I visited the fire-safety group of a technical college. They run evacuation drills and want one guide robot: a wheeled machine that an operator drives by wireless laptop, with a lit sign and two lit arms that show people the way out. Their own workshop will build and repair it. One machine, no series.

What they need:
- Dry, level indoor floors. It leads a group at 0.6 m/s or more and turns on the spot, arms up, inside a 700 mm circle.
- The sign's lit band is at least 150 mm high and shows from every side.
- While it travels, the tops of the arm lights stand at least 1.2 m above the floor, to be seen over people's shoulders. It rides upright in a van, so 1.5 m is the limit.
- Each arm points ahead or out to its own side, level or higher, holds the pose and can wave. It carries only its light.
- It notices walls and people ahead and straight out to each side.
- Two hours' use on a charge, at 12 V. They stock alarm batteries: 12 V 7.2 Ah, 151 x 65 x 94 mm, 2.5 kg, with 6.3 mm tabs. These must change without tools. Their float charger gives 13.8 V, 4 A through a 5.5 x 2.5 mm plug, centre positive.
- Their laptop rides on board: 226 x 325 x 20 mm, 1.5 kg, USB sockets on a short edge, its own battery.
- A stop button on the machine halts wheels and arms. The sign must stay lit.
- Two people lift it into the van, so no more than 32 kg ready to run.

They have about €9,000 for bought parts and outside work, without the laptop and their own hours.

# The design

**What loads the machine**

I start from a nominal 25 kg, but the pieces add up to an estimated 29.0 kg, so I design for 284 N on the floor. The hard case is turning on the spot, when all four tyres scrub sideways. A wheel carries 71 N on average; I allow 85 N for an uneven load and, with a friction of 0.7, 60 N of side force.

**Four wheels, because it is tall**

Two driven wheels and a castor would be cheaper and turn more easily. On the same track of 400 mm and wheelbase of 280 mm, though, the nearest tipping edge lies 81 mm from the middle, against 140 mm with four wheels. With a sign and arms on top, I take four fixed wheels and steer by speed difference.

The tyres' outer corners sweep a radius of 316 mm, a circle of 632 mm. That caps track and wheelbase.

On the wheels alone, with the mass central, a push of 284 x 0.14 / 0.68 = 58 N at the lid tips the robot lengthwise. Backwards 48 N is enough, because the batteries sit behind the middle and draw the mass 7.5 x 102 / 29.0 = 26 mm back. That is too little among people. So a 14 mm aluminium bar crosses under each end as a foot, 245 mm from the middle and 10 mm off the floor. Plates of 4 mm hang it on the bearing housings, because the hull's thin floor would bend. The robot rocks 5.5 degrees before a bar touches, which carries its mass, some 250 mm up, 24 mm outward. From there it takes 284 x 0.221 / 0.68 = 92 N to tip it forwards, leaving out the 26 mm that help there, and 284 x 0.195 / 0.68 = 81 N backwards.

**Turning on the spot sizes the drive**

Scrubbing resists with 0.7 x 284 N x 0.14 m = 27.8 N m. Across the 0.4 m track that is 70 N a side, or 6.7 N m at a tyre radius of 96 mm. Two gearmotors a side give 2 x 2.2 x 1.5 x 0.94 = 6.2 N m steadily and 11.3 N m at the 12 A current limit. The peak covers short turns; how long the motors bear them has to be worked out. At 105 rpm and a ratio of 1.5, the wheels run at 70 rpm: 0.70 m/s.

A motor on each axle would be simplest, but two facing motors with their shafts take 2 x 168 = 336 mm, and the hull is 267 mm wide inside. So the four lie across the hull in one staggered row, 58 mm apart, above batteries and power board. One toothed belt a side, 15 mm wide, joins two motors and two wheels, and an idler in a slot tightens it.

At peak a motor's belt pulls 4 N m / 15.9 mm = 251 N. An aluminium rail of 4 mm inside each wall carries axles, motor posts and idler, so that this pull stays out of the 1.6 mm wall. Each motor shaft also runs in a small bearing in the rail, beyond its pulley. That bearing is bonded on, so nothing is pressed against the gearhead.

Each 12 mm axle of C45 runs in two 6001 bearings, 32.4 mm between centres. At the hub's keyseat it sees 60 N x 96 mm + 85 N x 19 mm = 7.4 N m, about 56 MPa. At the inner bearing the belt asks more: with 500 N in one span and 250 N in the other, I allow 750 N x 20 mm = 15 N m, about 88 MPa. The steel yields above 300, but the axle turns under load, so fatigue at the keyseats and the collar's sharp corner has still to be calculated.

**Three batteries, changed from behind**

The lights take 39 W and the control board 0.2 A, together 3.5 A. I allow 1 A for the arms. Over two hours I count on 70% of the rated charge. Two batteries then give 5.0 A, which leaves almost nothing for driving. Three give 7.6 A.

They stand side by side low in the hull. A quarter-turn latch frees the door, which swings 100 degrees, and each battery slides out by a finger grip. Sprung bronze leaves meet the tabs as a battery slides in, so there is no lead to unplug. A nylon bar covers the leaves and holds the batteries down. Each battery has its own 25 A fuse behind the door. The charge socket is in the left wall.

**A folded aluminium body**

Hull and deck hold about 0.9 litre of metal. In steel they would weigh some 4.6 kg more and bring the robot to 34 kg, over the limit. So hull, nose, bands and door are 5052 sheet of 1.6 mm, and the deck is 3 mm. Laser and press brake need no tooling for one machine. They ask for constant thickness, an inside radius of 1.6 mm and flanges that the brake can reach. Clinch nuts take the screws where no hand gets in.

Six sonars look out at 10, 30 and 50 degrees to each side, and one looks straight out of each flank. The front band is folded into six facets so that each transducer sits flat.

**Sign below, arms on top**

Arms on the deck beside the sign would put their tips only 933 mm up. On the sign's lid, at 680 mm, the same arms reach 1,360 mm. The sign therefore becomes part of the structure: four aluminium spacers tie lid to floor, and the translucent skin carries nothing.

A flat panel goes dark edge-on, so the sign is a drum of 470 mm. Five rings of red lights stand 37.5 mm apart on an inner tube, 106 mm behind the opal polycarbonate, far enough for their light to merge. Between its rim bands 189 mm stays lit.

The laptop lies on a shelf under the drum, between two side boards 280 mm apart. Platform and drum discs are plywood: a router cuts them in one visit, and wood screws hold in it. A machined metal frame would spend money on loads of a few kilograms.

**Arms light enough for small servos**

Yaw and pitch are enough to point. An elbow lets the lit forearm wave alone, so each arm has three joints. Industrial joint drives would use up much of the budget, so I keep the arms light: foam wands, nylon brackets, ABS plates.

By estimated masses, a level arm asks (0.09 kg x 0.09 m + 0.08 kg x 0.26 m) x 9.81 = 0.28 N m of the pitch servo. Its stall torque is 1.5 N m, and I count on a fifth, 0.30 N m, as steady. The elbow needs 0.08 kg x 0.155 m x 9.81 = 0.12 N m. Yaw lifts nothing and only starts and stops the arm.

At pitch and elbow a fork is screwed to the horn and turns on an acetal bush at the other side, so the servo's own bush is not alone. At the yaw joint it is alone; if tests with a level arm show play, the turntable needs its own bearing.

**Leads through the joints**

The harness rises through deck and platform, is clamped at the shelf's rear edge (all but the arms' two USB leads), passes the drum's centre and leaves near the lid's rear edge. Each arm's leads are tied to stand, turntable and upper arm. The bow at the yaw joint is 155 mm long, and 150 degrees of yaw takes 135 mm of it.

**What the stop button cuts**

One contact drops the drive relay. The other takes the supply off the wheel bridges' drivers and opens the arms' supply. The lights hang on the auxiliary branch and stay on.

**Building and servicing**

Floor boards go in first, then rails, axles and foot plates, the battery tray, belts and motors. Nose, bands, door, foot bars and wheels follow, then deck, platform, drum and arms. The batteries come last. For service the lid unplugs at the arm boards and the platform at its regulator, light board and host socket. The deck lifts on a loop of cable.

**Check against the brief**

- Speed: met by calculation, 0.70 m/s against 0.6.
- Wireless driving: not shown; control software, with a halt when the link drops, isn't in the model yet.
- Turning circle: 632 mm about the middle, against 700. The rearward mass draws the pivot back, though, and 45 mm would use that up; the shift must be worked out, and mass moved forward if need be. Turning torque slightly exceeds the steady rating; heat and grip on carpet are to be tested.
- Lit band: met, 189 mm against 150, all round.
- Height: met at both limits with the arms up; lit up to 1,345 mm (least 1,200), 1,360 mm overall (most 1,500).
- Pointing and waving: the joints reach the poses. Holding a level arm has only 0.02 N m in hand, so it is to be tested.
- Sensing: ahead and to the sides as asked, to be tested. Nothing looks out between 50 and 90 degrees, and the side sonars look out through the gap between tyre and deck, which may give false echoes; if so, they must move clear of the tyres.
- Two hours: to be tested; 3.1 A on average is left for driving.
- Batteries: changed by hand; a 65 mm case has 0.7 mm to spare, so their stock is to be measured. A new battery first needs a grip taped on.
- Charger, laptop: met; a socket for 5 A against 4, and 280 mm of room for 226.
- Stop: missed for the arms, to be tested for the wheels. No joint has a brake, so raised arms may sag when their supply goes. Before release, pitch and elbow need friction discs that hold more than 0.28 and 0.12 N m without current; lifting then asks over 2 x 0.28 = 0.56 N m of the pitch servo, above its steady 0.30, and over 2 x 0.12 = 0.24 N m of the elbow's, so the pitch joint needs a stronger servo or a balancing spring, and the heat of both is to be tested too, while they wave. At a radius of 7 mm and a friction of 0.3 the pitch disc must be pressed with over 0.28 / (0.3 x 0.007) = 133 N. How a plastic servo case can bear that has still to be worked out, and the model has no discs yet.
- Mass: 29.0 kg by estimate against 32 kg, too close to call until weighed with all leads.
- Cost: not costed; parts and outside work must be priced against €9,000 before ordering. Stock batteries, small servos, plywood and tool-free processes serve it.

Other weak spots: a broken belt stops a whole side, and the servos have plastic gears. The foot bars catch on a door sill of more than 10 mm; the college must be asked whether its routes have any. Against tipping sideways the wheels give 284 x 0.2 / 0.68 = 84 N, and push tests from all sides must show whether that, and the 81 N backwards, is enough.

design.py (build123d, millimetres) builds the pieces and their assembly, and ends with product, the parts list, where each made piece names the folder of its shop programs. Its other words: bodies: what moves as one, the first standing still; joins: how the copies of a body hold; joints: a tree, each at 0 in the pose drawn; stops: copies that meet at the end of a range; couples: gears, screws, belts and cables; rolls: how it runs on the floor; cables: drawn only; order: each copy with the way it comes from, and how far; show: about six seconds of the product at work; along: threaded on before the wire is fixed; yearly: how many are made in a year; spec: the ratings, loads, sizes and flows of such a product; drives: what moves each axis; tools: tool points with their payload. Part 1 of 4:

FILE: design.py
"""A four-wheel skid-steer base, a laptop platform, a lit drum sign and two arms with lit wands."""

import math

from build123d import *


# The sonars face -y. Pieces of the hull, the platform and the drum are drawn at their height above the floor.

# Screws
PITCH = {2: 0.4, 3: 0.5, 4: 0.7, 5: 0.8, 6: 1, 12: 0.75, 16: 1}
CLEAR = {2: 2.4, 3: 3.4, 4: 4.5, 5: 5.5, 6: 6.6}
CLINCH = {3: (4.2, 6.3, 1.5), 4: (5.4, 7.9, 2), 5: (6.4, 8.7, 2)}  # hole, body, height
SINK = {4: 9, 5: 11.2}  # ISO 10642 countersinks
WOOD_SINK = 8
INSERT = {3: (3, 4, 6), 4: (4, 5, 8)}  # bore, outside, length
TIE_W, TIE_T, TIE_HEAD = 2.5, 1, (3.6, 4.7, 5)  # cable ties

# Hull
SHEET = 1.6
BEND_R = 1.6
BEND = SHEET + BEND_R
EDGE_BREAK = 0.3  # on the cut edges of hull, nose, bands, door and deck, before they are coated
HULL_HALF = 135
WALL_IN = HULL_HALF - SHEET
HULL_END = 174
FLOOR_Z = 62
FLOOR_TOP = FLOOR_Z + SHEET
DECK_Z = 250
HULL_LIP = 20
LIP_END = 156
CORNER_Y = 172  # where nose and bands leave the side walls
FACET_ANGLE = 35
FACET_SLOPE = math.tan(math.radians(FACET_ANGLE))
NOSE_HALF = 81
NOSE_Y = CORNER_Y + (WALL_IN - NOSE_HALF) * FACET_SLOPE
NOSE_TAB = (148, 134)  # its end and its lower edge
NOSE_TAB_SCREW = (157, 165)
NOSE_SCREWS = [(x, z) for x in (-68, 68) for z in (76, 135)]
BULKHEAD = (154, 146)  # width, top
GRILLE_D, GRILLE_Z, GRILLE_PITCH, GRILLE_SLOT, GRILLE_BAR = 50, 123, 5, 2.4, 7.5
PORT_COVER, PORT, PORT_AT, COVER_T = (62, 32), (48, 20), (-32, 87), 1.5
CHARGE_AT = (128, 222)  # 5.5 x 2.5 barrel socket in the left wall, centre plus
WING_X = 114
WING_Y = HULL_END + 2
FLOOR_GROMMET, FLOOR_HOLE = (0, -112), 12

# Charge socket
CHARGE_PIN = 2.45  # centre pin
CHARGE_MOUTH = 6.3  # opening for the plug
CHARGE_FLANGE = 13.8  # flange diameter
CHARGE_FLANGE_H = 2  # flange height
CHARGE_NECK = 12  # major diameter of the neck's thread
CHARGE_FLATS = 11  # across the neck's two flats
CHARGE_LEN = 14  # neck length behind the panel's front
CHARGE_DEEP = 10  # depth that the plug enters
CHARGE_PANEL = 2  # panel thickness as drawn
CHARGE_NUT = 14  # nut, across flats
CHARGE_NUT_H = 4.3  # nut height
CHARGE_TAGS = [[0, 0], [0, -4], [0, 4]]  # solder tags, as [x, y]: centre pin, sleeve, switch
CHARGE_TAG = [2.2, 0.4, 4.5]  # tag: width, thickness, length

# Sonar band and rear band
BAND_Z = 197
BAND_TAB_TOP = 245
SONAR_ANGLES = (10, 30, 50)
SONAR_FACET = WALL_IN / sum(math.cos(math.radians(a)) for a in SONAR_ANGLES)
SONAR_Z, SONAR_D, SONAR_BODY, SIDE_SONAR_Y = 223, 42, 38, -144
BAND_SCREW_Y = (-114, 158)  # front band, rear band
BAND_SCREW_Z = (208, 236)
REAR_BAND_R, REAR_BAND_ANGLE = 168, 50
CHIN_Y = 176
SONAR_BOARD, SONAR_BOARD_Y, SONAR_BOARD_POST = (96, 30), -196, 8

# Battery door, batteries and their contacts
DOOR_X = (-112, 109)
DOOR_Y = 192.4
DOOR_Z = (FLOOR_TOP + 1, BAND_Z - 1)
DOOR_LIP, DOOR_HEEL = 12, 4.5  # the lips' rounded corner swings clear of the batteries
DOOR_PIVOT, PIVOT_HOLE = (104, 185), 5.2
DOOR_SWING = 100
DOOR_ARM, DOOR_ARM_ANGLE = [(0, 4), (34, 4), (34, -4), (-10, -13.5)], -43  # the top lip's stop arm, about the pivot
DOOR_STOP_BACK, DOOR_STOP_TONGUE = 5, 9  # from the arm's tip; radius of the chin's tongue
LATCH_X, LATCH_Z, LATCH_HOLE, LATCH_FLATS, CAM_REACH = -78, 110, 16.2, 14.2, 40
BATTERY = (65, 151, 94)  # 12 V 7.2 Ah block with 6.3 tabs
BATTERY_PITCH = 66.5
BATTERY_X = (-BATTERY_PITCH, 0, BATTERY_PITCH)
BATTERY_Y, BATTERY_TAB_X, BATTERY_TAB_Y, BATTERY_TAB_H = 26, 22, 17, 6
GRIP, GRIP_HOOD, GRIP_Z, GRIP_WALL = (36, 36, 10.3), 16, 155, 1.6
PAD = (170, 6, 5)  # polyurethane foam of 20 kPa at its squeeze of 30%
TRAY_HALF, TRAY_END, TRAY_RIM, TRAY_TOP, TRAY_SHELF, TRAY_CHEEK = 101, 176, 77, 150, 20, (92, 116)
TRAY_Z = FLOOR_TOP + SHEET
TRAY_STUDS = [(x, y) for x in (-60, 60) for y in (55, 145)]
BAR_HALF = TRAY_HALF - SHEET
BAR_Y, BAR_Z, BAR_WALL, BAR_FOOT_Y = (7, 147), 161, 1.6, 14  # its underside holds the batteries down
BAR_TUNNEL, BAR_BEAM, BAR_FIN, BAR_FIN_END, BAR_POST = 18, (16, 9), (0.8, 7), 170, (9, 12, 5)
CONTACT_X = [x + s * BATTERY_TAB_X for x in BATTERY_X for s in (-1, 1)]
CONTACT_Y, CONTACT_TOP = 104, 172  # its screw, and the tunnel's ceiling
CONTACT_W, CONTACT_T, CONTACT_R, CONTACT_RAMP, CONTACT_RAMP_L, CONTACT_PIN = 14, 0.8, 2, 25, 7, (6, 6)  # spring-hard strip
CONTACT_PRELOAD = 7  # presses with 9 N on a tab 100 high, with 5 N on one of 97
CONTACT_Z = CONTACT_TOP - CONTACT_T
CHEEK_SCREW = (CONTACT_Y, CONTACT_TOP + BAR_BEAM[1] / 2)
LOOM_D, LOOM_EYE, LOOM_EYES = 10, (7, 1.6), [(-44.5, 58), (-44.5, 14), (44.5, 14)]
LOOM_BASE, LOOM_BASE_AT = (19, 19, 1.2), (-30, 192)

# Deck
DECK_T = 3
DECK_TOP = DECK_Z + DECK_T
DECK_NOSE, DECK_TAIL = 256, 252
DECK_FRONT, DECK_REAR, DECK_STEP = (188, -165), (160, 172), (-22, 8)
DECK_CORNER = 22
DECK_SCREWS = [(x, y) for x in (-123, 123) for y in (-146, -104, 146)]
STOP_AT, STOP_HOLE = (-75, 160), 16.2
SWITCH_AT, SWITCH_HOLE = (-104, 132), 20
BUTTONS_AT, BUTTON_HOLE = [(-104, 104), (-84, 104)], 12.2
NUT_PANEL = 2  # the buttons' nuts are drawn for a panel of this thickness
LAMPS_AT, LAMP_HOLE = [(-66, 104), (-56, 104)], 5.1
HOST_AT, HOST_CUT, HOST_SCREWS = (-62, 124), (19.4, 11.2), 25  # DE-9 socket
HARNESS_AT, HARNESS_HOLE, CABLE_HOLE = (60, 40), 20, 24  # in the deck and in the bottom board

# Wheels. A side's pieces are drawn with x along the hull, y up and z outward from the robot's middle.
TRACK, WHEELBASE = 400, 280
TYRE_D, TYRE_W, TYRE_BORE, TYRE_BEAD = 192, 48, 93, 16  # a 200 x 50 tyre as it measures; the rim stretches its bore and pinches its beads
AXLE_Z = TYRE_D / 2
AXLES = [(s * WHEELBASE / 2, AXLE_Z) for s in (1, -1)]
RIM_D, RIM_SEAT, RIM_BEAD, RIM_W, RIM_DISH = 105, 94, 15, 18, 86  # seat to ETRTO 50-94
RIM_BOSS, RIM_BOSS_H, RIM_WEB, RIM_SPOKES, RIM_SPOKE_W, RIM_POCKET_R, RIM_BOLT_R = 52, 11, 2, 5, 5, 5.5, 19
HUB_D, HUB_T, HUB_SPIGOT = 54, 9, 22
HUB_AT = TRACK / 2 - RIM_BOSS_H - HUB_T
HUB_L = HUB_T + 2 * RIM_BOSS_H
HUB_WASHER = (20, 3)
BEARING = (12, 28, 8)  # 6001
SPACER = (12.1, 16.5, 6)
BEARING_AT = (WALL_IN + 0.2, HUB_AT - SPACER[2] - BEARING[2])
HOUSING_D, HOUSING_PILOT, HOUSING_LIP, HOUSING_END = 48, 36, 22, HUB_AT - 1.5
HOUSING_FLANGE, HOUSING_FLANGE_D, HOUSING_FLANGE_T = (50, 62), 72, 6
HOUSING_SCREWS = [(u, v) for u in (-19, 19) for v in (-24, 24)]
FOOT_T, FOOT_AT = 4, HULL_HALF + HOUSING_FLANGE_T
FOOT_OUTLINE = [(115, 78), (115, 58), (150, 36), (238, 11), (251, 11), (251, 27), (188, 58), (165, 58), (165, 78)]  # passes below the white strip
FOOT_BAR_D, FOOT_BAR_AT, FOOT_BAR_TAP = 14, (245, 17), 10  # 10 off the floor
RAIL_T, RAIL_HALF, RAIL_H, RAIL_HOLE, RAIL_WINDOW, RAIL_WINDOW_PITCH = 4, 166, 62, 24, (64, 42), 72
RAIL_HORN = [(-96, 127), (-124, 168), (-124, 194), (-146, 194)]  # carries a wheel's tilting moment up to the bands
RAIL_RISER = [(146, 196), (104, 196), (104, 216), (70, 244), (-16, 244), (-70, 216), (-70, 196), (-24, 127)]  # carries motors and idler
RAIL_SCREW = (80, 153)
PULLEY_L, PULLEY_HUB_L, PULLEY_FLANGE = 27, 7, 1.5
PULLEY_AT = BEARING_AT[0] - SPACER[2] - PULLEY_L
AXLE_L = HUB_AT + HUB_L - 0.5 - PULLEY_AT
AXLE_END_D, AXLE_SEAT_D, AXLE_COLLAR, AXLE_TAP = 11.98, 12.01, 15, 13
KEY, KEY_DEPTH, HUB_KEY_DEPTH = (16, 4), 2.5, 1.8  # DIN 6885 A 4 x 4 x 16
KEYS_AT = (10, 88)

# Belt drive
BELT_PITCH, BELT_W, BELT_TEETH, BELT_BACK, BELT_LAND = 5, 15, 180, 1.17, 0.55  # HTD 5M
AXLE_TEETH, MOTOR_TEETH = 30, 20
BELT_AT = PULLEY_AT + (PULLEY_L + PULLEY_HUB_L) / 2
MOTORS = [(87, 200), (-29, 200)]
GEARBOX_D, GEARBOX_L, MOTOR_D, MOTOR_L, MOTOR_OFFSET, MOTOR_BOSS, MOTOR_SHAFT = 50.8, 35, 40, 130, 12.6, 16, (10, 38)
MOTOR_SHAFT_D = MOTOR_SHAFT[0] - 0.02  # 10 f7: pulley and bearing slide on by hand
MOTOR_FLAT = (6, 20)  # start, length
MOTOR_BEARING = (10, 19, 5)  # 6800: bonded on the shaft's end, sliding in the rail
MOTOR_BEARING_AT = WALL_IN - 0.4 - MOTOR_BEARING[2]
MOTOR_SOCKET, MOTOR_SOCKET_AT = (16, 10, 24), 108
MOTOR_SCREWS = [(u, MOTOR_OFFSET + v) for u in (-13.4, 13.4) for v in (-13.4, 13.4)]
POSTS = [(126, 189), (56, 208), (2, 208), (-60, 208)]
POST_D, POST_L, POST_TAP = 10, 32, 10
PLATE_T, PLATE_OUTLINE = 3, [(-68, 182), (133, 182), (133, 196), (108, 234), (-52, 234), (-68, 216)]
PLATE_AT = WALL_IN - RAIL_T - POST_L - PLATE_T
IDLER_U, IDLER_D, IDLER_SLOT = 16, 28, 8  # over six teeth mesh on each motor pulley

# Platform
PLY = 15
PLATFORM_HALF, PLATFORM_L, BOTTOM_W = 155, 184, 340
TOP_BOARD = (376, 290, 12)
HOUSING_DEPTH = 4  # grooves that take the boards' ends
SHELF_TOP = 357
SIDE_X = PLATFORM_HALF - PLY / 2
SIDE_SCREW_Y = (-55, 55)
PLATFORM_BOLTS = [(x, y) for x in (-100, 100) for y in (-70, 70)]
BOTTOM_TOP = DECK_TOP + PLY
BRACKET, BRACKET_T, BRACKET_HOLE, BRACKET_Y = (28, 16), 2, 18, (-72, 72)
LAPTOP, LAPTOP_Y, LAPTOP_MAT = (226, 325, 20), -10, 2
USB_X, USB_Z = (-20, 34, 60, 80), 8.5
USB_SHELL, USB_GRIP = (12, 4.5, 11), (16, 8, 28)  # USB-A
HOST_HOOD, HOST_HOOD_Z = (31, 15, 18), 3
HARNESS_LEADS, HARNESS_X, HARNESS_PITCH = (4, 4, 3, 3, 3), 136, 4.5  # behind the shelf
CLAMP_X, CLAMP_H, CLAMP_T, CLAMP_SCREW_X, CLAMP_BITE = (94, 142), 13, 8, (99, 110), 0.2
STRAP_W, STRAP_T = 25, 1.2
REGULATOR, REGULATOR_AT, REGULATOR_LUGS = (74, 74, 32), (-52, -12), 86
REGULATOR_SOCKET, REGULATOR_SOCKET_X, REGULATOR_SOCKET_Z = (11, 8, 9), (-20, 0, 20), 14

# Drum
DRUM_D, DRUM_Z, DRUM_H = 470, 435, 245
LID_Z = DRUM_Z + DRUM_H
TOP_BOARD_Z = DRUM_Z - TOP_BOARD[2]
DISC_T, DISC_LIP, DISC_WEB, DISC_RIM, DISC_RING = 12, 3, 6, 14, 8
DISC_EDGE, WRAP_T, RIM_BAND_H = 1, 1, 25
SEAM_AT, SEAM_GAP, SEAM_STRIP = 0, 0.6, 5  # degrees, on the left side; the gap takes up the discs' scatter
DISC_D = DRUM_D - 4 * WRAP_T
WRAP_SCREW_ANGLES, WRAP_SCREW_Z, WRAP_PILOT = (3, 45, 135, 225, 315, 357), 7.5, (1.5, 9)  # a screw on each side of the seam
CARRIER_D, CARRIER_T, CARRIER_HOLE, CARRIER_HOLE_Z = 250, 1, 22, 20
DRUM_SPACERS = [(x, y) for x in (-75, 75) for y in (-75, 75)]
DRUM_SPACER_D, DRUM_SPACER_L, DRUM_SPACER_TAP = 14, DRUM_H - 2 * DISC_WEB, 18
DRUM_HOLE = 20
LID_HOLE, LID_HOLE_Y = 20, 195
RED_RINGS = [DRUM_Z + 47.5 + 37.5 * k for k in range(5)]
STRIP_W, STRIP_L = 8, 184

# Arms. Brackets are drawn about their servo: z along its shaft, its body toward -y.
ARM_X, ARM_AHEAD = 88, 25  # an arm's yaw axis stands ahead of its stand's middle
STAND_T, STAND_POST, STAND_SQUARE, STAND_LOBE, STAND_TOP_LOBE = 5, 45, 42, 13, 10
STAND_POSTS = [(x, y) for x in (-STAND_SQUARE, STAND_SQUARE) for y in (-STAND_SQUARE, STAND_SQUARE)]
STAND_FOOT_W, STAND_FOOT_Y = 22, 84
STAND_SLOT, STAND_SLOT_X, STAND_TIE_Y = (26, 8), 32, 7
LEAD_TIE, TURNTABLE_TIE_X = (6.4, 8), -21.5  # the room in a tie round a plate's rim and two leads; its hole in the turntable
STAND_INSERT, STAND_WASHER = (3, 4, 4), (3.2, 9, 0.8)  # bore, outside, height
STAND_TOP = LID_Z + 2 * STAND_T + STAND_POST
SERVO_HEAD, SERVO_TAIL, SERVO_W, SERVO_CORE = 11.5, 38.5, 32, 24.6  # AX-12A
SERVO_FLANGE, SERVO_BACK, HORN_FACE, HORN_D, HORN_R = 16, 19, 21, 22, 8
SERVO_SIDE_HOLES = [(x, -6.5 - 8 * k) for x in (-13.5, 13.5) for k in range(4)]
SERVO_END_HOLES = [(-8, -36), (8, -36)]
SERVO_SOCKETS = [(-4.7, -21), (4.7, -21)]
HORN_HOLES = [(HORN_R, 0), (0, HORN_R), (-HORN_R, 0), (0, -HORN_R)]
YAW_SCREWS = [SERVO_SIDE_HOLES[k] for k in (0, 3, 4, 7)]
YAW_HOLES = [(x, y + ARM_AHEAD) for x, y in YAW_SCREWS]
TURNTABLE_D, TURNTABLE_T = 58, 4
SADDLE_W, SADDLE_T, SADDLE_EAR, NUT_POCKET = 25, 4, 3, 4.3
FORK_L, FORK_W, FORK_LEG, FORK_WEB, FORK_SKIRT, FORK_HUB, FORK_BORE = 52.5, 28, 3, 4, 13.5, 24, 8.3
LINK_SPACER = (25, 38, 5)
BUSH_D, BUSH_L, BUSH_HEAD = 8, 5.2, (12, 1)
HOLDER_D, HOLDER_L, HOLDER_WALL, HOLDER_SPIGOT = 36, 49, 1.2, 20
WAND_D, WAND_BORE, WAND_L, WAND_CAP = 44, 34, 335, 5
ROD, ROD_L, ROD_GUIDE = (2, 8), 324.5, 3
YAW_Z = STAND_TOP + SERVO_FLANGE
SHOULDER_Z = YAW_Z + HORN_FACE + TURNTABLE_T + SADDLE_T + SERVO_TAIL
ELBOW_Z = SHOULDER_Z + FORK_L + 2 * LINK_SPACER[2] + SADDLE_T + SERVO_TAIL
HOLDER_Z = ELBOW_Z + FORK_L
WAND_Z = HOLDER_Z + HOLDER_L

# Circuit boards: size, distance between the screws, place
BOARD_T, BOARD_POST = 1.6, 10
POWER_BOARD = ((160, 96), (150, 86), (0, -52))
CONTROL_BOARD = ((120, 70), (110, 60), (0, -160))
LIGHT_BOARD = ((96, 64), (86, 54), (60, -24))
ARM_BOARD = ((61, 61), (52, 52), (0, 0))
LIGHT_BOARD_POST, ARM_BOARD_POST = 5, 10
FUSE_BOARD, FUSE_BOARD_Z = (190, 34), 185  # upright behind the door
FUSE_HOLES = [(x, -1) for x in (-80.5, -33, 33, 80.5)]
FUSE_ROW, FUSE_SLOT = CONTACT_TOP - CONTACT_T / 2 - FUSE_BOARD_Z, (6.8, 1.2)  # where contacts and wires are soldered in
FUSE_WIRES = {"drive": (5.5, -5.5), "arms": (-58, -63.5), "charge": (-69, -74.5), "aux": (63.5, 69)}  # plus, minus
FUSE_WIRE_HOLES = {"drive": 3.75, "arms": 2.15, "charge": 2.15, "aux": 2.15}
GUARD, GUARD_WALL, GUARD_EAR = (9, 4.2), 1, (8, 1.6)

# The middle of each socket on its board
POWER_SOCKETS = {"drive": (32, 40), "arms in": (60, 41), "aux in": (-62, 41), "arms": (62, 21), "lights": (-58, 29), "switch": (-50, 41), "stop": (-34, 41), "control": (-74, 0),
                 "motor 1": (-36, -18), "motor 2": (-36, -7), "motor 3": (36, -7), "motor 4": (36, -18)}
CONTROL_SOCKETS = {"power": (-54, 0), "sonar": (54, 0), "reset": (-44, 30), "motors": (-34, 30), "lamp 1": (-24, 30), "host": (-12, 30), "lamp 2": (0, 30),
                   "encoder 1": (22, 30), "encoder 4": (38, 30)}
LIGHT_SOCKETS = {"usb": (-26, 30), "supply": (-8, 26), "white": (3, 26), "red": (13.5, 26), "wand 1": (24, 26), "wand 2": (33.5, 26)}
ARM_SOCKETS = {"supply": (-15.5, 24.5), "host": (10, 25), "yaw": (14, -24), "pitch": (-25, -15), "wand": (-25, -4.5), "wand in": (25, -8)}

UP, DOWN, LEFT, RIGHT, AHEAD, ASTERN = (0, 0, 1), (0, 0, -1), (1, 0, 0), (-1, 0, 0), (0, -1, 0), (0, 1, 0)
STANDING = (Align.CENTER, Align.CENTER, Align.MIN)
HANGING = (Align.CENTER, Align.CENTER, Align.MAX)


def at(point, z=UP, x=None):
    """A place whose z axis points the given way."""
    return Plane(point, x_dir=x, z_dir=z).location


def polar(radius, degrees):
    return Vector(radius * math.cos(math.radians(degrees)), radius * math.sin(math.radians(degrees)))


def board_holes(board):
    return [(sx * board[1][0] / 2, sy * board[1][1] / 2) for sx in (-1, 1) for sy in (-1, 1)]


def board_posts(board):
    return [(board[2][0] + x, board[2][1] + y) for x, y in board_holes(board)]


def bent(points, plane=Plane.XY, thickness=SHEET, radii=None):
    """The section of a bent sheet: one face follows the points and the metal lies to their left. radii: inside."""
    points = [Vector(p) for p in points]
    left = [Vector(a.Y - b.Y, b.X - a.X).normalized() for a, b in zip(points, points[1:])]
    with BuildSketch(plane) as section:
        with BuildLine():
            for depth in (0, thickness):
                here = points[0] + left[0] * depth
                for corner, a, b, inside in zip(points[1:], left, left[1:], radii or [BEND_R] * len(points)):
                    reach = inside + thickness if a.cross(b).Z > 0 else -inside
                    centre = corner + (a + b) * reach / (1 + a.dot(b))
                    arc = [centre + way * (depth - reach) for way in (a, (a + b).normalized(), b)]
                    Line(here, arc[0])
                    ThreePointArc(*arc)
                    here = arc[2]
                Line(here, points[-1] + left[-1] * depth)
            for end in (0, -1):
                Line(points[end], points[end] + left[end] * thickness)
        make_face()
    return section.sketch


def outline_edges(panel):
    """The cut edges round a bent panel, on both of its faces."""
    cut = panel.faces().filter_by(lambda face: any(abs(edge.length - SHEET) < 1e-3 for edge in face.edges()))
    rims = set(cut.edges())
    return [edge for face in panel.faces() if face not in cut for edge in face.outer_wire().edges() if edge in rims]


def turned(outline):
    """The section of a round piece, from (diameter, z) corners."""
    with BuildSketch(Plane.XZ) as section:
        Polygon(*[(d / 2, z) for d, z in outline], align=None)
    return section.sketch


def drill(d, places, depth=SHEET + 0.1):
    with Locations(*places):
        Hole(d / 2, depth)


def tap_drill_depth(d, depth):
    return depth + 3 * PITCH[d]


def tap(d, places, depth):
    """Blind threads, with the drilled hole below them."""
    drill(d, places, depth)
    drill(d - PITCH[d], places, tap_drill_depth(d, depth))


def sink(d, head, places, depth):
    with Locations(*places):
        CounterSinkHole(d / 2, head / 2, depth, 90)


SIDES = [at((0, 0, 0), RIGHT, AHEAD), at((0, 0, 0), LEFT, ASTERN)]
WALLS = [(-1, RIGHT), (1, LEFT)]


def on_sides(points, out):
    return [side * Pos(u, v, out) for side in SIDES for u, v in points]


def on_walls(points, x=HULL_HALF):
    return [at((s * x, y, z), way) for s, way in WALLS for y, z in points]


def belt_runs(idler_v):
    """The belt's wheels in order (centre, pitch radius; negative where its back bears) and the heading of each run."""
    big, small = (n * BELT_PITCH / (2 * math.pi) for n in (AXLE_TEETH, MOTOR_TEETH))
    wheels = [(AXLES[0], big), (MOTORS[0], small), ((IDLER_U, idler_v), -IDLER_D / 2 - BELT_BACK), (MOTORS[1], small), (AXLES[1], big)]
    runs = []
    for (a, ra), (b, rb) in zip(wheels, wheels[1:] + wheels[:1]):
        span = math.dist(a, b)
        runs.append((math.atan2(b[1] - a[1], b[0] - a[0]) - math.asin((rb - ra) / span), math.sqrt(span**2 - (rb - ra) ** 2)))
    wraps = [(math.copysign(1, r) * (runs[k][0] - runs[k - 1][0])) % math.tau * abs(r) for k, (_, r) in enumerate(wheels)]
    return wheels, runs, wraps


def idler_height():
    """Where the idler stands in its slot when the belt is tight."""
    low, high = 135, 175
    for _ in range(40):
        _, runs, wraps = belt_runs(middle := (low + high) / 2)
        low, high = (middle, high) if sum(wraps) + sum(run for _, run in runs) > BELT_TEETH * BELT_PITCH else (low, middle)
    return middle


IDLER = (IDLER_U, idler_height())
BELT_WHEELS, BELT_RUNS, BELT_WRAPS = belt_runs(IDLER[1])
IDLER_SLOT_AT = (IDLER_U, round(IDLER[1]))


def belt_point(s, outside):
    """The point s along the pitch line, so far outside it."""
    s %= BELT_TEETH * BELT_PITCH
    for k, (centre, r) in enumerate(BELT_WHEELS):
        heading = BELT_RUNS[k - 1][0] + min(s, BELT_WRAPS[k]) / r
        run = max(s - BELT_WRAPS[k], 0)
        if run <= BELT_RUNS[k][1] + 1e-6:
            return (centre[0] + (r + outside) * math.sin(heading) + run * math.cos(heading), centre[1] - (r + outside) * math.cos(heading) + run * math.sin(heading))
        s = run - BELT_RUNS[k][1]


def belt_start(k):
    return sum(BELT_WRAPS[:k]) + sum(run for _, run in BELT_RUNS[:k])


def pulley_turn(k):
    """The angle at which wheel k's grooves take the belt's teeth, with its set screws upward."""
    r = BELT_WHEELS[k][1]
    angle, step = math.degrees(BELT_RUNS[k - 1][0] - belt_start(k) / r) - 90, math.degrees(BELT_PITCH / r)
    return 45 + (angle - 45 + step / 2) % step - step / 2


# ---------------------------------------------------------------- hull


def make_hull(edge_break=EDGE_BREAK):
    wall_top = DECK_Z - BEND
    wing_end = WING_Y + (HULL_HALF - WING_X) * FACET_SLOPE
    flat = HULL_HALF - BEND
    front = NOSE_Y - SHEET - BEND
    with BuildPart() as hull:
        lips = [(HULL_LIP - HULL_HALF, DECK_Z), (-HULL_HALF, DECK_Z), (-HULL_HALF, FLOOR_Z), (HULL_HALF, FLOOR_Z), (HULL_HALF, DECK_Z), (HULL_HALF - HULL_LIP, DECK_Z)]
        extrude(bent(lips, Plane.XZ), HULL_END, both=True)
        with Locations(*[(0, s * (LIP_END + 10), wall_top - 1) for s in (-1, 1)]):
            Box(2 * HULL_HALF, 20, 10, align=STANDING, mode=Mode.SUBTRACT)
        with BuildSketch(Plane.XY.offset(FLOOR_Z)):  # the floor runs on under nose and door
            nose = [(WALL_IN - (y - CORNER_Y) / FACET_SLOPE, -y) for y in (HULL_END, front)]
            tail = [(flat, HULL_END), (flat, WING_Y + BEND * FACET_SLOPE), (HULL_HALF - (DOOR_Y - WING_Y) / FACET_SLOPE, DOOR_Y)]
            Polygon(*[(-x, y) for x, y in nose], *nose[::-1], align=None)
            Polygon(*tail, *[(-x, y) for x, y in tail[::-1]], align=None)
        extrude(amount=SHEET)
        bulkhead = [(SHEET - NOSE_Y, BULKHEAD[1]), (SHEET - NOSE_Y, FLOOR_Z), (5 - front, FLOOR_Z)]
        extrude(bent(bulkhead, Plane.YZ), BULKHEAD[0] / 2, both=True)
        wing = bent([(HULL_HALF, HULL_END - 5), (HULL_HALF, WING_Y), (WING_X, wing_end)], Plane.XY.offset(FLOOR_Z + BEND + 1))
        for section in (wing, wing.mirror(Plane.YZ)):
            extrude(section, BAND_Z - 0.3 - FLOOR_Z - BEND - 1, dir=UP)
        drill(HOUSING_PILOT + 0.3, on_sides(AXLES, HULL_HALF))
        drill(CLEAR[4], on_sides(rail_screws() + POSTS, HULL_HALF))
        with BuildSketch(*[Plane(p) for p in on_sides([IDLER_SLOT_AT], HULL_HALF)]):
            SlotCenterToCenter(IDLER_SLOT, CLEAR[6], rotation=90)
        extrude(amount=-SHEET, mode=Mode.SUBTRACT)
        drill(SONAR_BODY + 0.3, on_walls([(SIDE_SONAR_Y, SONAR_Z)]))
        drill(CLEAR[3], on_walls([(y, z) for y in BAND_SCREW_Y for z in BAND_SCREW_Z] + [(-NOSE_TAB_SCREW[0], NOSE_TAB_SCREW[1])]))
        drill(CLINCH[4][0], [(x, y, DECK_Z) for x, y in DECK_SCREWS])
        drill(CLINCH[3][0], [at((x, SHEET - NOSE_Y, z), AHEAD) for x, z in NOSE_SCREWS])
        drill(CLINCH[3][0], [(x, y, FLOOR_Z) for x, y in board_posts(POWER_BOARD) + board_posts(CONTROL_BOARD)])
        drill(CLEAR[4], [(x, y, FLOOR_Z) for x, y in TRAY_STUDS])
        drill(PIVOT_HOLE, [(*DOOR_PIVOT, FLOOR_Z)])
        drill(FLOOR_HOLE, [(*FLOOR_GROMMET, FLOOR_Z)])
        with BuildSketch(Plane.YZ.offset(HULL_HALF)):  # double-D hole for the charge socket
            with Locations(CHARGE_AT):
                Circle(CHARGE_NECK / 2 + 0.1)
                Rectangle(2 * CHARGE_NECK, CHARGE_FLATS + 0.2, mode=Mode.INTERSECT)
        extrude(amount=-SHEET, mode=Mode.SUBTRACT)
        with BuildSketch(Plane.XZ.offset(NOSE_Y - SHEET)):
            with Locations(PORT_AT):
                RectangleRounded(*PORT, 3)
        extrude(amount=-SHEET, mode=Mode.SUBTRACT)
        if edge_break:  # the bulkhead lies behind the nose, and the floor's short edges under the wings
            chamfer([edge for edge in outline_edges(hull) if edge.center().Y > -front - 0.1 and abs(abs(edge.center().X) - flat) > 0.1], edge_break)
    return hull.part


def make_nose(edge_break=EDGE_BREAK):
    bottom = FLOOR_TOP + 0.2
    half = [(NOSE_HALF, -NOSE_Y), (WALL_IN, -CORNER_Y), (WALL_IN, -NOSE_TAB[0])]
    facet = (WALL_IN - NOSE_HALF) / math.cos(math.radians(FACET_ANGLE))
    with BuildPart() as nose:
        extrude(bent([(-x, y) for x, y in half[::-1]] + half, Plane.XY.offset(bottom)), BAND_Z - 0.2 - bottom, dir=UP)
        for s in (-1, 1):
            along = Vector(s * math.cos(math.radians(FACET_ANGLE)), math.sin(math.radians(FACET_ANGLE)))
            start = Vector(s * NOSE_HALF, -NOSE_Y)
            with Locations(at(start + along * (facet - 2.4), UP, along)):  # the tabs end above the axle rails
                Box(60, 60, NOSE_TAB[1], align=(Align.MIN, Align.CENTER, Align.MIN), mode=Mode.SUBTRACT)
            with BuildSketch(Plane(start + along * (facet / 2 - 1) + Vector(0, 0, GRILLE_Z), along * s, along.cross(Vector(UP)) * s)):
                for row in range(10):
                    z = (row - 4.5) * GRILLE_PITCH
                    reach = math.sqrt((GRILLE_D / 2) ** 2 - z**2)
                    with Locations((0, z)):
                        SlotOverall(2 * GRILLE_BAR - 2 if reach > GRILLE_BAR + 5 else 2 * reach, GRILLE_SLOT)
                    if reach > GRILLE_BAR + 5:
                        with Locations(*[(k * (reach + GRILLE_BAR + 1) / 2, z) for k in (-1, 1)]):
                            SlotOverall(reach - GRILLE_BAR - 1, GRILLE_SLOT)
            extrude(amount=SHEET + 0.1, both=True, mode=Mode.SUBTRACT)
        drill(CLEAR[3], [at((x, -NOSE_Y, z), AHEAD) for x, z in NOSE_SCREWS])
        drill(CLINCH[3][0], on_walls([(-NOSE_TAB_SCREW[0], NOSE_TAB_SCREW[1])], WALL_IN))
        with BuildSketch(Plane.XZ.offset(NOSE_Y)):
            with Locations(PORT_AT):
                RectangleRounded(*PORT, 3)
        extrude(amount=-SHEET, mode=Mode.SUBTRACT)
        if edge_break:
            facets = nose.faces().filter_by(lambda face: abs(face.normal_at().Y + math.cos(math.radians(FACET_ANGLE))) < 1e-3)
            grilles = [edge for face in facets for slot in face.inner_wires() for edge in slot.edges()]
            chamfer(outline_edges(nose) + grilles, edge_break)
    return nose.part


def make_port_cover():
    with BuildPart() as cover:
        with BuildSketch():
            RectangleRounded(*PORT_COVER, 1.5)
        extrude(amount=COVER_T)
    return cover.part


def sonar_corners():
    """The corners of the sonar band, from its right tab round the front to its left one."""
    half = [Vector(WALL_IN, -CORNER_Y)]
    for angle in SONAR_ANGLES[::-1]:
        half.append(half[-1] - polar(SONAR_FACET, angle))
    return [Vector(-p.X, p.Y) for p in half[:-1]] + half[::-1]


def sonar_places():
    corners = sonar_corners()
    return [at((a + b) / 2 + Vector(0, 0, SONAR_Z), (b - a).cross(Vector(UP)), b - a) for a, b in zip(corners, corners[1:])]


def sonar_band_section(z):
    end = BAND_SCREW_Y[0] + 8
    return bent([(-WALL_IN, end), *sonar_corners(), (WALL_IN, end)], Plane.XY.offset(z))


def rear_band_section(z):
    end, apex = BAND_SCREW_Y[1] - 8, CORNER_Y + WALL_IN * math.tan(math.radians(REAR_BAND_ANGLE))
    corners = [(WALL_IN, end), (WALL_IN, CORNER_Y), (0, apex), (-WALL_IN, CORNER_Y), (-WALL_IN, end)]
    return bent(corners, Plane.XY.offset(z), radii=[BEND_R, REAR_BAND_R - SHEET, BEND_R])


def make_sonar_band(edge_break=EDGE_BREAK):
    with BuildPart() as band:
        extrude(sonar_band_section(BAND_Z), DECK_Z - BAND_Z, dir=UP)
        with Locations((0, 0, BAND_TAB_TOP)):  # the tabs pass under the hull's lips
            Box(2 * HULL_HALF, 2 * LIP_END + 1, 10, align=STANDING, mode=Mode.SUBTRACT)
        drill(SONAR_BODY + 0.3, sonar_places() + on_walls([(SIDE_SONAR_Y, SONAR_Z)], WALL_IN))
        drill(CLINCH[3][0], on_walls([(BAND_SCREW_Y[0], z) for z in BAND_SCREW_Z], WALL_IN))
        if edge_break:
            chamfer(outline_edges(band), edge_break)
    return band.part


def make_rear_band(edge_break=EDGE_BREAK):
    with BuildPart() as band:
        extrude(rear_band_section(BAND_Z), DECK_Z - BAND_Z, dir=UP)
        with Locations((0, 0, BAND_TAB_TOP)):
            Box(2 * HULL_HALF, 2 * LIP_END + 1, 10, align=STANDING, mode=Mode.SUBTRACT)
        drill(CLINCH[3][0], on_walls([(BAND_SCREW_Y[1], z) for z in BAND_SCREW_Z], WALL_IN))
        if edge_break:
            chamfer(outline_edges(band), edge_break)
    return band.part


def chin_outline(section, way):
    """The room inside a band, beyond the hull's end."""
    with BuildSketch() as outline:
        with Locations((0, way * (CHIN_Y + 50))):
            Rectangle(2 * HULL_HALF, 100)
        add(section, mode=Mode.SUBTRACT)
    return outline.faces().sort_by(SortBy.AREA)[-1] if len(outline.faces()) == 1 else min(outline.faces(), key=lambda f: f.bounding_box().size.X)


def make_front_chin():
    with BuildPart() as chin:
        extrude(chin_outline(sonar_band_section(0), -1), SHEET, dir=UP)
        drill(CLINCH[3][0], [(s * (SONAR_BOARD[0] / 2 - 5), SONAR_BOARD_Y) for s in (-1, 1)])
    return chin.part


def door_stop():
    """Where the screw stands that the open door's arm meets."""
    tip, root = Vector(DOOR_ARM[2]), Vector(DOOR_ARM[3])
    flank = (root - tip).normalized()
    middle = Vector(DOOR_PIVOT) + (tip + flank * DOOR_STOP_BACK + flank.rotate(Axis.Z, 90) * 2).rotate(Axis.Z, DOOR_ARM_ANGLE - DOOR_SWING)
    return middle.X, middle.Y


def make_rear_chin():
    with BuildPart() as chin:
        extrude(chin_outline(rear_band_section(0), 1), SHEET, dir=UP)
        with BuildSketch():
            with Locations(door_stop()):
                SlotCenterPoint((0, DOOR_STOP_TONGUE / 2), (0, 0), 2 * DOOR_STOP_TONGUE)
        extrude(amount=SHEET)
        drill(PIVOT_HOLE, [DOOR_PIVOT])
        drill(CLINCH[4][0], [door_stop()])
    return chin.part


def make_door(edge_break=EDGE_BREAK):
    lips = [(DOOR_Y - DOOR_LIP, DOOR_Z[0]), (DOOR_Y, DOOR_Z[0]), (DOOR_Y, DOOR_Z[1]), (DOOR_Y - DOOR_LIP, DOOR_Z[1])]
    with BuildPart() as door:
        extrude(bent(lips, Plane.YZ.offset(DOOR_X[0])), DOOR_X[1] - DOOR_X[0], dir=LEFT)
        fillet(door.edges().filter_by(Axis.Z).group_by(Axis.X)[-1].group_by(Axis.Y)[0], DOOR_HEEL)
        with BuildSketch(Plane.XY.offset(DOOR_Z[1] - SHEET).shift_origin((*DOOR_PIVOT, DOOR_Z[1] - SHEET)).rotated((0, 0, DOOR_ARM_ANGLE))) as arm:
            Polygon(*DOOR_ARM[::-1], align=None)
            fillet(arm.vertices().group_by(Axis.X)[-1], 3)
        extrude(amount=SHEET)
        drill(PIVOT_HOLE, [(*DOOR_PIVOT, z) for z in DOOR_Z])
        with BuildSketch(Plane.XZ.offset(-DOOR_Y)):  # double-D hole for the latch
            with Locations((LATCH_X, LATCH_Z)):
                Circle(LATCH_HOLE / 2)
                Rectangle(LATCH_FLATS, LATCH_HOLE, mode=Mode.INTERSECT)
        extrude(amount=SHEET, mode=Mode.SUBTRACT)
        if edge_break:
            chamfer(outline_edges(door), edge_break)
    return door.part


def make_door_pad():
    """Foam that the shut door squeezes against the three grips; it bottoms out long before a tab leaves its contact."""
    with BuildPart() as pad:
        Box(*PAD, align=STANDING)
    return pad.part


def make_battery_grip():
    """Taped to a battery's end: a fingertip hooks under its hood, and the door bears on it."""
    width, height, depth = GRIP
    with BuildPart() as grip:
        with BuildSketch():
            RectangleRounded(width, height, 3, align=(Align.CENTER, Align.MAX))
        extrude(amount=GRIP_WALL)
        with BuildSketch():
            RectangleRounded(width, GRIP_HOOD, 3, align=(Align.CENTER, Align.MAX))
        extrude(amount=depth)
        with Locations((0, -3, GRIP_WALL)):
            Box(width - 6, GRIP_HOOD, depth - 2 * GRIP_WALL, align=(Align.CENTER, Align.MAX, Align.MIN), mode=Mode.SUBTRACT)
    return grip.part


def make_battery_tray():
    wall, top = BATTERY_Y - SHEET, CONTACT_TOP + BAR_BEAM[1]
    with BuildPart() as tray:
        rims = [(-TRAY_HALF, top), (-TRAY_HALF, FLOOR_TOP), (TRAY_HALF, FLOOR_TOP), (TRAY_HALF, top)]
        extrude(bent(rims, Plane.XZ.offset(-BATTERY_Y - 6)), TRAY_CHEEK[1] - BATTERY_Y - 6, dir=ASTERN)
        with BuildSketch(Plane.YZ):  # the rims are low but for two cheeks, which hold the contact bar
            with Locations((TRAY_CHEEK[0], TRAY_RIM)):
                RectangleRounded(TRAY_CHEEK[0], top, 5, align=(Align.MAX, Align.MIN))
        extrude(amount=TRAY_HALF, both=True, mode=Mode.SUBTRACT)
        stop = [(BATTERY_Y - TRAY_SHELF, TRAY_TOP - SHEET), (wall, TRAY_TOP - SHEET), (wall, FLOOR_TOP), (TRAY_END, FLOOR_TOP)]
        extrude(bent(stop, Plane.YZ), TRAY_HALF - BEND - 1, both=True)
        drill(4, [(x, y, TRAY_Z) for x, y in TRAY_STUDS])
        drill(CLEAR[4], [(x, BAR_FOOT_Y, TRAY_TOP) for x in BATTERY_X])
        drill(CLEAR[3], on_walls([CHEEK_SCREW], TRAY_HALF))
    return tray.part


def loom_eye():
    """A bridge that a cable tie passes under."""
    length, height = LOOM_EYE
    with BuildSketch(Plane.YZ) as section:
        Rectangle(length, 2 * height, align=(Align.CENTER, Align.MIN))
        Rectangle(TIE_W + 1, height, align=(Align.CENTER, Align.MIN), mode=Mode.SUBTRACT)
    return section.sketch


FUSES_AT = at((0, BAR_Y[1], FUSE_BOARD_Z), ASTERN, RIGHT)
BAR_TOP = CONTACT_TOP + BAR_WALL
BAR_FEET = [at((x, BAR_FOOT_Y, TRAY_TOP), DOWN) for x in BATTERY_X]
BAR_SEATS = [at((x, CONTACT_Y, CONTACT_TOP), DOWN) for x in CONTACT_X] + on_walls([CHEEK_SCREW], BAR_HALF) + [FUSES_AT * Pos(p) for p in FUSE_HOLES]


def make_contact_bar():
    """A ribbed roof over the batteries: a tunnel covers each contact, a trough holds each battery down and carries wires, fins part the lanes."""
    front, rear = BAR_Y
    trough = 2 * (BATTERY_TAB_X - BAR_WALL) - BAR_TUNNEL
    lanes = [(s * BATTERY_PITCH / 2, BAR_FIN_END, BAR_Z) for s in (-1, 1)]
    back, low = (Align.CENTER, Align.MAX, Align.MIN), (Align.CENTER, Align.MIN)
    with BuildPart() as bar:
        with BuildSketch(Plane.XZ.offset(-front)):
            with Locations((0, BAR_Z)):
                Rectangle(2 * BAR_HALF, BAR_TOP - BAR_Z, align=low)
            with Locations(*[(x, BAR_Z) for x in CONTACT_X]):
                Rectangle(BAR_TUNNEL, CONTACT_TOP - BAR_Z, align=low, mode=Mode.SUBTRACT)
            with Locations(*[(x, BAR_Z + BAR_WALL) for x in BATTERY_X]):
                Rectangle(trough, BAR_TOP - BAR_Z, align=low, mode=Mode.SUBTRACT)
        extrude(amount=front - rear)
        with Locations(*[(x, BATTERY_Y, BAR_Z) for x in CONTACT_X]):  # the tunnels are shut ahead of the contacts
            Box(BAR_TUNNEL, BAR_WALL, CONTACT_TOP - BAR_Z, align=back)
        with Locations((0, CONTACT_Y, CONTACT_TOP)):
            Box(2 * BAR_HALF, *BAR_BEAM, align=STANDING)
        with Locations(*[(x, BAR_FOOT_Y, TRAY_TOP) for x in BATTERY_X]):
            Box(trough, 2 * (BAR_FOOT_Y - front), BAR_Z - TRAY_TOP, align=STANDING)
        with Locations(*lanes):
            Box(BATTERY_PITCH - 2 * BATTERY_TAB_X - BAR_TUNNEL, BAR_FIN_END - rear, 5, align=back)
            Box(BAR_FIN[0], BAR_FIN_END - BATTERY_Y, BAR_FIN[1], align=(Align.CENTER, Align.MAX, Align.MAX))
        with Locations(*[(x, rear, CONTACT_TOP) for x, _ in FUSE_HOLES]):  # posts for the fuse board
            Box(*BAR_POST[:2], FUSE_BOARD_Z + FUSE_HOLES[0][1] + BAR_POST[2] - CONTACT_TOP, align=back)
        for x, y in LOOM_EYES:
            extrude(Pos(x, y, BAR_TOP) * loom_eye(), LOOM_D / 2, both=True)
        drill(INSERT[3][1], BAR_SEATS, INSERT[3][2] + 1.5)
        drill(INSERT[4][1], BAR_FEET, INSERT[4][2] + 2)
    return bar.part


CONTACT_ROOT = -BAR_BEAM[0] / 2
CONTACT_POINT = (BATTERY_Y + BATTERY_TAB_Y - CONTACT_Y, TRAY_Z + BATTERY[2] + BATTERY_TAB_H - CONTACT_Z)
CONTACT_FREE_L = math.dist((CONTACT_ROOT, 0), CONTACT_POINT)
CONTACT_DIP = math.degrees(math.asin(-CONTACT_POINT[1] / CONTACT_FREE_L))


def make_battery_contact():
    """A leaf that trails on a battery's tab, which lifts it as it slides in. The pin at its tail is soldered into the fuse board."""
    dip, ramp = math.radians(CONTACT_DIP), math.radians(CONTACT_RAMP)
    corner = Vector(CONTACT_POINT) - Vector(0, (CONTACT_R + CONTACT_T) * (math.cos((ramp - dip) / 2) / math.cos((ramp + dip) / 2) - 1))
    end = BAR_Y[1] + BOARD_T + 1 - CONTACT_Y
    with BuildPart() as contact:
        corners = [corner + polar(CONTACT_RAMP_L, 180 - CONTACT_RAMP), corner, (CONTACT_ROOT, 0), (end, 0)]
        extrude(bent(corners, Plane.YZ, CONTACT_T, [CONTACT_R] * 2), CONTACT_W / 2, both=True)
        with Locations(*[(s * (CONTACT_W + CONTACT_PIN[0]) / 2, end) for s in (-1, 1)]):
            Box(CONTACT_W, 2 * CONTACT_PIN[1], CONTACT_T, align=STANDING, mode=Mode.SUBTRACT)
        drill(CLEAR[3], [(0, 0)])
    return contact.part


def make_fuse_guard():
    """Covers the row of solder joints on the fuse board, which are live ahead of the fuses."""
    width, height = GUARD
    with BuildPart() as guard:
        with Locations((0, FUSE_ROW)):
            Box(FUSE_BOARD[0], width, height, align=STANDING)
        with BuildSketch():
            for x, y in FUSE_HOLES:
                SlotCenterPoint((x, (y + FUSE_ROW + width / 2) / 2), (x, y), GUARD_EAR[0])
        extrude(amount=GUARD_EAR[1])
        with Locations((0, FUSE_ROW)):
            Box(FUSE_BOARD[0] - 2 * GUARD_WALL, width - 2 * GUARD_WALL, height - GUARD_WALL, align=STANDING, mode=Mode.SUBTRACT)
        drill(CLEAR[3], FUSE_HOLES, GUARD_EAR[1])
    return guard.part


def make_deck(edge_break=EDGE_BREAK):
    (front_x, front_y), (rear_x, rear_y) = DECK_FRONT, DECK_REAR
    with BuildPart() as deck:
        with BuildSketch() as outline:
            with BuildLine():
                ThreePointArc((-front_x, front_y), (0, -DECK_NOSE), DECK_FRONT)
                ThreePointArc(DECK_REAR, (0, DECK_TAIL), (-rear_x, rear_y))
                for s in (-1, 1):
                    Polyline((s * front_x, front_y), (s * front_x, DECK_STEP[0]), (s * rear_x, DECK_STEP[1]), (s * rear_x, rear_y))
            make_face()
            fillet(outline.vertices(), DECK_CORNER)
            with Locations(HOST_AT):
                RectangleRounded(*HOST_CUT, 2, mode=Mode.SUBTRACT)
        extrude(amount=DECK_T)
        holes = [(CLEAR[4], DECK_SCREWS), (CLINCH[5][0], PLATFORM_BOLTS), (STOP_HOLE, [STOP_AT]), (SWITCH_HOLE, [SWITCH_AT]), (BUTTON_HOLE, BUTTONS_AT),
                 (LAMP_HOLE, LAMPS_AT), (HARNESS_HOLE, [HARNESS_AT]), (3, host_screws())]
        for d, places in holes:
            drill(d, places, DECK_T)
        if edge_break:
            chamfer([edge for face in deck.faces().filter_by(Plane.XY) for edge in face.outer_wire().edges()], edge_break)
    return deck.part


def host_screws():
    return [(HOST_AT[0] + s * HOST_SCREWS / 2, HOST_AT[1]) for s in (-1, 1)]


# ---------------------------------------------------------------- wheels and their drive


def housing_screws():
    return [(u + du, v + dv) for u, v in AXLES for du, dv in HOUSING_SCREWS]


def rail_screws():
    return housing_screws() + [RAIL_SCREW]


def make_axle_rail():
    """Carries a side's axles, motors and idler, so that the belt's pull stays out of the hull's thin wall."""
    top = AXLE_Z + RAIL_H / 2
    foot = top - RAIL_H + 0.5
    with BuildPart() as rail:
        with BuildSketch() as outline:
            Polygon((RAIL_HALF, foot), (RAIL_HALF, top), (RAIL_RISER[0][0], top), *RAIL_RISER, *RAIL_HORN, (RAIL_HORN[-1][0], top), (-RAIL_HALF, top), (-RAIL_HALF, foot), align=None)
            fillet(outline.vertices(), 4)
            with Locations(IDLER_SLOT_AT):
                SlotCenterToCenter(IDLER_SLOT, CLEAR[6], rotation=90, mode=Mode.SUBTRACT)
            with Locations((0, AXLE_Z)):
                with GridLocations(RAIL_WINDOW_PITCH, 0, 3, 1):
                    RectangleRounded(*RAIL_WINDOW, 10, mode=Mode.SUBTRACT)
        extrude(amount=RAIL_T)
        drill(RAIL_HOLE, AXLES, RAIL_T)
        drill(MOTOR_BEARING[1], MOTORS, RAIL_T)
        drill(CLEAR[4], POSTS, RAIL_T)
        drill(CLINCH[4][0], rail_screws(), RAIL_T)
    return rail.part


HOUSING_L = HOUSING_END - HULL_HALF
HOUSING_PILOT_L = HULL_HALF - BEARING_AT[0]
HOUSING_SEAT = BEARING_AT[1] + BEARING[2] - HULL_HALF


def make_bearing_housing():
    with BuildPart() as housing:
        revolve(turned([(BEARING[1], 0.5 - HOUSING_PILOT_L), (BEARING[1] + 1, -HOUSING_PILOT_L), (HOUSING_PILOT - 1, -HOUSING_PILOT_L), (HOUSING_PILOT, 0.5 - HOUSING_PILOT_L),
                        (HOUSING_PILOT, 0), (HOUSING_FLANGE_D, 0), (HOUSING_FLANGE_D, HOUSING_FLANGE_T), (HOUSING_D, HOUSING_FLANGE_T), (HOUSING_D, HOUSING_L - 1),
                        (HOUSING_D - 2, HOUSING_L), (HOUSING_LIP, HOUSING_L), (HOUSING_LIP, HOUSING_SEAT), (BEARING[1], HOUSING_SEAT)]))
        Box(*HOUSING_FLANGE, 3 * HOUSING_L, mode=Mode.INTERSECT)
        drill(CLEAR[4], HOUSING_SCREWS, HOUSING_FLANGE_T)
    return housing.part


def make_foot_plate():
    """Hangs a foot bar on the lower screws of a bearing housing."""
    u, v = AXLES[0]
    with BuildPart() as plate:
        with BuildSketch() as outline:
            Polygon(*FOOT_OUTLINE, align=None)
            fillet(outline.vertices(), 4)
            with Locations((u, v)):
                Circle(HOUSING_D / 2 + 0.3, mode=Mode.SUBTRACT)
        extrude(amount=FOOT_T)
        drill(CLEAR[4], [(u + du, v + dv) for du, dv in HOUSING_SCREWS[::2]], FOOT_T)
        drill(CLEAR[5], [FOOT_BAR_AT], FOOT_T)
    return plate.part


def make_foot_bar():
    """Meets the floor before the robot tips lengthwise."""
    return tapped_post(FOOT_BAR_D, 2 * FOOT_AT, 5, FOOT_BAR_TAP)


AXLE_SEATS = [z - PULLEY_AT for z in BEARING_AT]


def make_axle():
    (inner, outer), seat, width = AXLE_SEATS, AXLE_SEAT_D, BEARING[2]
    with BuildPart() as axle:
        revolve(turned([(0, 0), (AXLE_END_D - 1, 0), (AXLE_END_D, 0.5), (AXLE_END_D, inner), (seat, inner), (seat, inner + width), (AXLE_COLLAR, inner + width),
                        (AXLE_COLLAR, outer), (seat, outer), (seat, outer + width), (AXLE_END_D, outer + width), (AXLE_END_D, AXLE_L - 0.5), (AXLE_END_D - 1, AXLE_L), (0, AXLE_L)]))
        with BuildSketch(*[Plane((BEARING[0] / 2 - KEY_DEPTH, 0, z), UP, LEFT) for z in KEYS_AT]):
            SlotOverall(*KEY)
        extrude(amount=KEY[1], mode=Mode.SUBTRACT)
        tap(5, [(0, 0, AXLE_L)], AXLE_TAP)
    return axle.part


def make_axle_spacer():
    with BuildPart() as spacer:
        Cylinder(SPACER[1] / 2, SPACER[2], align=STANDING)
        Hole(SPACER[0] / 2)
        chamfer(spacer.edges().filter_by(GeomType.CIRCLE), 0.3)
    return spacer.part


def rim_bolts():
    return [polar(RIM_BOLT_R, 360 * (k + 0.5) / RIM_SPOKES) for k in range(RIM_SPOKES)]

def make_hub():
    bore, spigot = BEARING[0], HUB_SPIGOT - 0.05
    with BuildPart() as hub:
        revolve(turned([(bore, 0.5), (bore + 1, 0), (HUB_D - 1, 0), (HUB_D, 0.5), (HUB_D, HUB_T), (spigot, HUB_T), (spigot, HUB_L - 0.8), (spigot - 1.6, HUB_L), (bore, HUB_L)]))
        Box(bore / 2 + HUB_KEY_DEPTH, KEY[1], HUB_L, align=(Align.MIN, Align.CENTER, Align.MIN), mode=Mode.SUBTRACT)
        drill(5, rim_bolts(), HUB_T)
    return hub.part


def make_hub_washer():
    with BuildPart() as washer:
        Cylinder(HUB_WASHER[0] / 2, HUB_WASHER[1], align=STANDING)
        Hole(CLEAR[5] / 2)
    return washer.part


def rim_pockets():
    with BuildSketch() as pockets:
        Circle(RIM_DISH / 2 - 0.5)
        Circle(RIM_BOSS / 2, mode=Mode.SUBTRACT)
        with PolarLocations(RIM_DISH / 4, RIM_SPOKES, 180 / RIM_SPOKES):
            Rectangle(RIM_DISH / 2, RIM_SPOKE_W, mode=Mode.SUBTRACT)
        fillet(pockets.vertices(), RIM_POCKET_R)
    return pockets.sketch


def make_rim_half():
    with BuildPart() as rim:
        revolve(turned([(HUB_SPIGOT, 0), (RIM_SEAT - 1.6, 0), (RIM_SEAT, 0.8), (RIM_SEAT, RIM_BEAD), (RIM_D, RIM_BEAD), (RIM_D, RIM_W - 1), (RIM_D - 2, RIM_W),
                        (RIM_SEAT + 2, RIM_W), (RIM_DISH, RIM_BOSS_H + 1), (RIM_DISH, RIM_BOSS_H), (HUB_SPIGOT + 1.2, RIM_BOSS_H), (HUB_SPIGOT, RIM_BOSS_H - 0.6)]))
        extrude(Pos(0, 0, RIM_WEB) * rim_pockets(), RIM_BOSS_H - RIM_WEB, dir=UP, mode=Mode.SUBTRACT)
        drill(CLEAR[5], rim_bolts(), RIM_BOSS_H)
    return rim.part


def make_tyre():
    crown, wall, bead = TYRE_D / 2, TYRE_W / 2, RIM_D / 2 + 0.3
    with BuildPart() as tyre:
        with BuildSketch(Plane.XZ):
            with BuildLine():
                Polyline((bead, RIM_W), (bead, TYRE_BEAD), (TYRE_BORE / 2, TYRE_BEAD), (TYRE_BORE / 2, -TYRE_BEAD), (bead, -TYRE_BEAD), (bead, -RIM_W))
                for s in (-1, 1):
                    ThreePointArc((bead, s * RIM_W), (crown - 26, s * wall), (crown - 7, s * 17.5))
                ThreePointArc((crown - 7, -17.5), (crown, 0), (crown - 7, 17.5))
            make_face()
            with Locations((crown - 25.4, 0)):  # grooves between the tread's ribs
                with PolarLocations(25.4, 4, -33, 88):
                    Rectangle(4, 1.6, mode=Mode.SUBTRACT)
        revolve()
    return tyre.part


def make_motor_plate():
    with BuildPart() as plate:
        with BuildSketch() as outline:
            Polygon(*PLATE_OUTLINE, align=None)
            fillet(outline.vertices(), 6)
            with Locations(((POSTS[1][0] + POSTS[2][0]) / 2, POSTS[1][1])):
                Circle(14, mode=Mode.SUBTRACT)
        extrude(amount=PLATE_T)
        drill(MOTOR_BOSS + 0.3, MOTORS, PLATE_T)
        drill(CLEAR[4], POSTS + motor_screws(), PLATE_T)
    return plate.part


def motor_screws():
    return [(u + du, v + dv) for u, v in MOTORS for du, dv in MOTOR_SCREWS]


def tapped_post(d, length, thread, depth):
    with BuildPart() as post:
        Cylinder(d / 2, length, align=STANDING)
        chamfer(post.edges().filter_by(GeomType.CIRCLE), 0.4)
        tap(thread, [(0, 0, 0), (0, 0, length)], depth)
    return post.part


def make_motor_post():
    return tapped_post(POST_D, POST_L, 4, POST_TAP)


def make_gearmotor():
    with BuildPart() as motor:
        with Locations((0, MOTOR_OFFSET)):
            Cylinder(GEARBOX_D / 2, GEARBOX_L, align=HANGING)
            Cylinder(MOTOR_D / 2, MOTOR_L - 18, align=HANGING)
            Cylinder(MOTOR_D / 2 - 3, MOTOR_L, align=HANGING)  # encoder
        chamfer(motor.edges().filter_by(GeomType.CIRCLE).group_by(Axis.Z)[0], 1.5)
        Cylinder(MOTOR_BOSS / 2, PLATE_T, align=STANDING)
        with Locations((0, MOTOR_OFFSET - MOTOR_D / 2, -MOTOR_SOCKET_AT)):  # socket for motor and encoder leads
            Box(*MOTOR_SOCKET)
        drill(MOTOR_SHAFT[0] + 0.05, [(0, 0)], 12)
        drill(4, MOTOR_SCREWS, 9)
    return motor.part


def make_gearmotor_shaft():
    d, length = MOTOR_SHAFT
    with BuildPart() as shaft:
        with Locations((0, 0, -12)):
            Cylinder(MOTOR_SHAFT_D / 2, length + 12, align=STANDING)
        chamfer(shaft.edges().group_by(Axis.Z)[-1], 0.5)
        with Locations((d / 2 - 0.5, 0, MOTOR_FLAT[0])):
            Box(1, d, MOTOR_FLAT[1], align=(Align.MIN, Align.CENTER, Align.MIN), mode=Mode.SUBTRACT)
    return shaft.part


def pulley(teeth, flange_d, hub_d, bore, keyway):
    radius = teeth * BELT_PITCH / (2 * math.pi) - 0.57
    with BuildPart() as wheel:
        with BuildSketch(Plane.XY.offset(PULLEY_HUB_L)):
            Circle(radius)
            with PolarLocations(radius, teeth):
                RectangleRounded(4.32, 3.2, 1.48, mode=Mode.SUBTRACT)
        extrude(amount=PULLEY_L - PULLEY_HUB_L)
        with Locations((0, 0, PULLEY_HUB_L), (0, 0, PULLEY_L - PULLEY_FLANGE)):
            Cylinder(flange_d / 2, PULLEY_FLANGE, align=STANDING)
        Cylinder(hub_d / 2, PULLEY_HUB_L, align=STANDING)
        Hole(bore / 2)
        if keyway:
            Box(bore / 2 + HUB_KEY_DEPTH, KEY[1], PULLEY_L, align=(Align.MIN, Align.CENTER, Align.MIN), mode=Mode.SUBTRACT)
        drill(4, [at((hub_d / 2, 0, PULLEY_HUB_L / 2), LEFT), at((0, hub_d / 2, PULLEY_HUB_L / 2), ASTERN)], hub_d / 2)
    return wheel.part


def make_axle_pulley():
    return pulley(AXLE_TEETH, 51, 33, BEARING[0], True)


def make_motor_pulley():
    return pulley(MOTOR_TEETH, 36, 23, MOTOR_SHAFT[0], False)
